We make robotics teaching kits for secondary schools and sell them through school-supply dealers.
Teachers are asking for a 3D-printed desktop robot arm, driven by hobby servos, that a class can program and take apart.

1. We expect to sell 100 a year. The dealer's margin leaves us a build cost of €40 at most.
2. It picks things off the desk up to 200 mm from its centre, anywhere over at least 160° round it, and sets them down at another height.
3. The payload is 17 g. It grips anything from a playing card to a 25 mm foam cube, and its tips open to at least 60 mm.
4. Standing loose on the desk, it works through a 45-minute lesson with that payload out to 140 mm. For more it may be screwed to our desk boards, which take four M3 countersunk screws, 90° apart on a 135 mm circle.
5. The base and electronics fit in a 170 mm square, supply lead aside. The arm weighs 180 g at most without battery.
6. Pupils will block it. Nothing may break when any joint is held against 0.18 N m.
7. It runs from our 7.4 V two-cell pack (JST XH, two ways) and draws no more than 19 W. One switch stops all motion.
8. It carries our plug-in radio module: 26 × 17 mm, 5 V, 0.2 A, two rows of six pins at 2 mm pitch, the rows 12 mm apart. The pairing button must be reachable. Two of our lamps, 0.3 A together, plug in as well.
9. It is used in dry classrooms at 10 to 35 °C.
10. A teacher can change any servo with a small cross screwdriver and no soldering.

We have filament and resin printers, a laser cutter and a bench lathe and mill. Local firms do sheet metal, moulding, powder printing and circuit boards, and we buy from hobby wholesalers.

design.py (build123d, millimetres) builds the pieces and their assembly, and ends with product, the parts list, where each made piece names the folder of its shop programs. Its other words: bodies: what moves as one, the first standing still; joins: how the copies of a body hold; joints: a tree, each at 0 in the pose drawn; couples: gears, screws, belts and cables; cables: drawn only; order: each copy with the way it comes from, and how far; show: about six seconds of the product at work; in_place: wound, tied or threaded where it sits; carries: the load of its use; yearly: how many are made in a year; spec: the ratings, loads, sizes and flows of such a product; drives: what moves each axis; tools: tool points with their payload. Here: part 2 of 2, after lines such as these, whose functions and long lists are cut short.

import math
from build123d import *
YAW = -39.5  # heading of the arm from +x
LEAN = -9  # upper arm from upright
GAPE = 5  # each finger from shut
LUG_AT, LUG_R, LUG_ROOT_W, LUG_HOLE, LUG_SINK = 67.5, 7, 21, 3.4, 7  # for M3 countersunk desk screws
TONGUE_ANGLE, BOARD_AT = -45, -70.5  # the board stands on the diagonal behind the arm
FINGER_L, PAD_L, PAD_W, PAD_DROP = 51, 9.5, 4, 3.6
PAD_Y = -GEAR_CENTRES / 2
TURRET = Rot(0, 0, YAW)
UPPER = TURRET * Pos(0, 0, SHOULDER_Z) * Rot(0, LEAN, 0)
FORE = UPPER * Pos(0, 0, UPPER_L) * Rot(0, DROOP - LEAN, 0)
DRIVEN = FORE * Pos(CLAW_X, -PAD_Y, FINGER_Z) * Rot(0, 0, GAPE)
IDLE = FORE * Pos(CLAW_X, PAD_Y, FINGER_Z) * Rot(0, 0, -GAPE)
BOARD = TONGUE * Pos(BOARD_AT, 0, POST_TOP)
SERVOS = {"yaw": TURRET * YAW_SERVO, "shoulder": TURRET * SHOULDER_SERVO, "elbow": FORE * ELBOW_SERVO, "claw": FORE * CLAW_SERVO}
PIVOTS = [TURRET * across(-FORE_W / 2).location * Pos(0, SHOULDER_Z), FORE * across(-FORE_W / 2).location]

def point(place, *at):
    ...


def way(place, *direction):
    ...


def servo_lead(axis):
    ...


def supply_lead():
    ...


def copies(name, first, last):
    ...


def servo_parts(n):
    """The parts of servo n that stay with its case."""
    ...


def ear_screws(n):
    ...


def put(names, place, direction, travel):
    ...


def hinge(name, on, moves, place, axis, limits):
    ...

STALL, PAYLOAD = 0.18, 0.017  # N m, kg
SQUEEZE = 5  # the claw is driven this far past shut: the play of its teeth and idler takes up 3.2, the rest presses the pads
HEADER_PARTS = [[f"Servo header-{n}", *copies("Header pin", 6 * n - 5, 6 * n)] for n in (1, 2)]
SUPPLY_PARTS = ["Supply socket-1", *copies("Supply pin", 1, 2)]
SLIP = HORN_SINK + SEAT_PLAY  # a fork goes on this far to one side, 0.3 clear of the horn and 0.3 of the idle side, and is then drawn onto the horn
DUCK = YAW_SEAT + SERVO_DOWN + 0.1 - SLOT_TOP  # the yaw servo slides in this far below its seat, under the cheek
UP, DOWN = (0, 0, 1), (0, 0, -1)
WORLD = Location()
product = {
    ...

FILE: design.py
    "joins": [
        ["Pivot pin-1", "Bracket-1", "glue"],
        ["Pivot pin-2", "Forearm-1", "glue"],
        ["Cable tie-1", "Base-1", "tie"],
        *[[part, "Receiver board-1", "solder"] for part in (*copies("Header pin", 1, 12), *SUPPLY_PARTS[1:], *copies("Lamp port", 1, 2), "Slide switch-1", *copies("Module socket", 1, 2))],
        # The rest are spring contacts that plug and unplug by hand
        *[[f"Plug contact-{n}", f"Header pin-{n}", "press"] for n in range(1, 13)],
        *[["Radio module-1", part, "press"] for part in copies("Module socket", 1, 2)],
        *[[f"Supply contact-{n}", f"Supply pin-{n}", "press"] for n in (1, 2)],
    ],
    # No joint has a stop: the controller keeps each within its range, and each range within its servo's 180 degrees.
    "joints": [
        hinge("yaw", "base", "turret", WORLD, UP, [TONGUE_ANGLE - YAW - 90, TONGUE_ANGLE - YAW + 90]),
        hinge("shoulder", "turret", "upper arm", UPPER, (0, 1, 0), [-60 - LEAN, 90 - LEAN]),
        hinge("elbow", "upper arm", "forearm", FORE, (0, 1, 0), [-155, 15]),
        hinge("claw", "forearm", "driven finger", DRIVEN, UP, [-GAPE - SQUEEZE, 60 - GAPE]),
        hinge("idler", "forearm", "idle finger", IDLE, UP, [GAPE - 60, GAPE + SQUEEZE]),
    ],
    "couples": [{"follows": "idler", "drive": "claw", "ratio": -1, "between": ["Idle finger-1", "Driven finger-1"]}],
    # Peak is stall, rated is half of it, speed is without load. The shoulder holds the empty arm level with 0.076 N m, and the
    # payload under rated to 175 of reach; stretched level with it, it gives 0.117 N m, two thirds of stall, for short spells only.
    "drives": [{"joint": axis, "by": [f"Servo case-{n}", f"Servo output-{n}"], "rated": STALL / 2, "peak": STALL, "speed": 600, "brake": False} for n, axis in enumerate(SERVOS, 1)],
    # Standing free, the arm carries its payload to 160 of reach. For more, the user screws its four lugs to the desk.
    "tools": [{"on": "Driven finger-1", "at": tuple(point(DRIVEN, FINGER_L - PAD_L / 2, PAD_Y, 0)), "payload_kg": PAYLOAD}],
    "carries": [{"on": ["Driven finger-1", "Idle finger-1"], "newtons": 9.81 * PAYLOAD}],
    # Battery rail: 7.4 V, 2.5 A at full load, from a two-cell lithium pack with its own protection (not part of the arm),
    #   through the battery plug, the supply lead and the supply socket to a 3 A fuse on the receiver board.
    # Servo rail: 5 V, 3.3 A, from the board's 5 A step-down converter. Four servos take 2.8 A stalled, the radio module 0.2 A,
    #   and lamps on the two spare ports 0.3 A. Resettable fuses guard each servo header (1.5 A) and the lamp ports (0.5 A).
    #   The slide switch on the board's rear edge shuts the converter down and so cuts all drives.
    # Each servo holds its own H-bridge and feedback potentiometer, and has no brake. Its lead (brown ground, red 5 V,
    #   orange pulse, 0.13 mm2) ends in a plug on a servo header; the radio module gives the four pulses, each through 1 kilohm.
    #   The plugs have no key, as sold; one that is turned round keeps 5 V on its middle pin, and the resistor holds it to 5 mA.
    # Leads are cut to length and crimped; the claw servo is bought with a lead of 400, the elbow servo of 300, the others of 250.
    #   The claw and elbow leads cross the elbow close to its axis, and leave the upper arm above its lowest rear rung,
    #   away from the shoulder servo; from there each hangs in a loop that shoulder and yaw draw on.
    # The three wires of a lead are one flat ribbon, drawn singly
    "cables": [wire for axis in SERVOS for wire in servo_lead(axis)] + supply_lead(),
    "order": [
        {"put": ["Base-1"]},
        put(["Cross horn-1"], WORLD, DOWN, 10),
        put(copies("Cross screw", 1, 4), WORLD, DOWN, 10),
        {"group": "receiver", "steps": [
            {"put": ["Receiver board-1"]},
            put(copies("Lamp port", 1, 2), BOARD, UP, 15),
            put(["Slide switch-1"], BOARD, UP, 15),
            *[put(parts, BOARD, UP, 15) for parts in HEADER_PARTS],
            put(SUPPLY_PARTS, BOARD, UP, 15),
            put(copies("Module socket", 1, 2), BOARD, DOWN, 10),
            put(["Radio module-1", "Radio shield-1"], BOARD, DOWN, 15),
        ]},
        put(["@receiver"], BOARD, UP, 30),
        put(copies("Board screw", 1, 4), BOARD, UP, 20),
        {"group": "turret", "steps": [
            {"put": ["Bracket-1"]},
            {"put": [*servo_parts(1), "Servo output-1"], "path": [tuple(way(TURRET, 0, 0, -DUCK)), tuple(way(TURRET, 0, -30, 0))]},
            put(ear_screws(1), SERVOS["yaw"], UP, 20),
            put([*servo_parts(2), "Servo output-2", "Arm horn-1"], TURRET, UP, 25),
            put(ear_screws(2), SERVOS["shoulder"], UP, 20),
        ]},
        put(["@turret"], WORLD, UP, 30),
        put(["Hub screw-1"], WORLD, DOWN, 12),
        {"put": ["Upper arm-1"], "path": [tuple(way(UPPER, 0, SLIP, 0)), tuple(way(UPPER, 0, 0, 40))]},
        put(["Horn screw-1"], UPPER, (0, 1, 0), 12),
        put(["Pivot pin-1"], PIVOTS[0], UP, 15),
        {"group": "forearm", "steps": [
            {"put": ["Forearm-1"]},
            put([*servo_parts(3), "Servo output-3", "Arm horn-2"], FORE, UP, 25),
            put(ear_screws(3), SERVOS["elbow"], UP, 20),
            put([*servo_parts(4), "Servo output-4"], FORE, DOWN, 25),
            put(ear_screws(4), FORE, DOWN, 25),
            put(["Arm horn-3"], FORE, UP, 10),
            put(["Driven finger-1"], FORE, UP, 15),
            put(["Finger screw-1"], FORE, UP, 15),
            put(["Idle finger-1"], FORE, UP, 25),
            put(["Idler screw-1"], FORE, DOWN, 25),
        ]},
        {"put": ["@forearm"], "path": [tuple(way(UPPER, 0, -SLIP, 0)), tuple(way(UPPER, 0, 0, 40))]},
        put(["Horn screw-2"], UPPER, (0, 1, 0), 12),
        put(["Pivot pin-2"], PIVOTS[1], UP, 15),
        # The plugs hang on their leads, and are first threaded through the forearm's windows and between the rungs
        *[put([f"Servo plug-{n}", *copies("Plug contact", 3 * n - 2, 3 * n)], BOARD, UP, 20) for n in range(1, 5)],
        put(["Supply plug-1", *copies("Supply contact", 1, 2)], BOARD, UP, 15),
        put(["Battery plug-1", *copies("Battery pin", 1, 2)], WORLD, UP, 10),
        {"put": ["Cable tie-1"], "in_place": "tied"},
    ],
    "show": [
        {"move": {"yaw": -45, "claw": 35}, "seconds": 1},
        {"move": {"shoulder": 42, "elbow": 0}, "seconds": 1.2},
        {"move": {"claw": -3}, "seconds": 0.5},
        {"move": {"shoulder": -5, "elbow": -45}, "seconds": 1},
        {"move": {"yaw": 50}, "seconds": 1.2},
        {"move": {"shoulder": 42, "elbow": 0}, "seconds": 1},
        {"move": {"claw": 35}, "seconds": 0.5},
        {"move": {"yaw": 0, "shoulder": 0, "elbow": 0, "claw": 0}, "seconds": 1.2},
    ],
    "spec": {"grams": 125, "volts": 7.4, "watts": 19, "mates": [["Base-1", f"PCD {2 * LUG_AT:g}"]], "loads": [{"joint": axis, "newton_metres": STALL} for axis in SERVOS]},
}
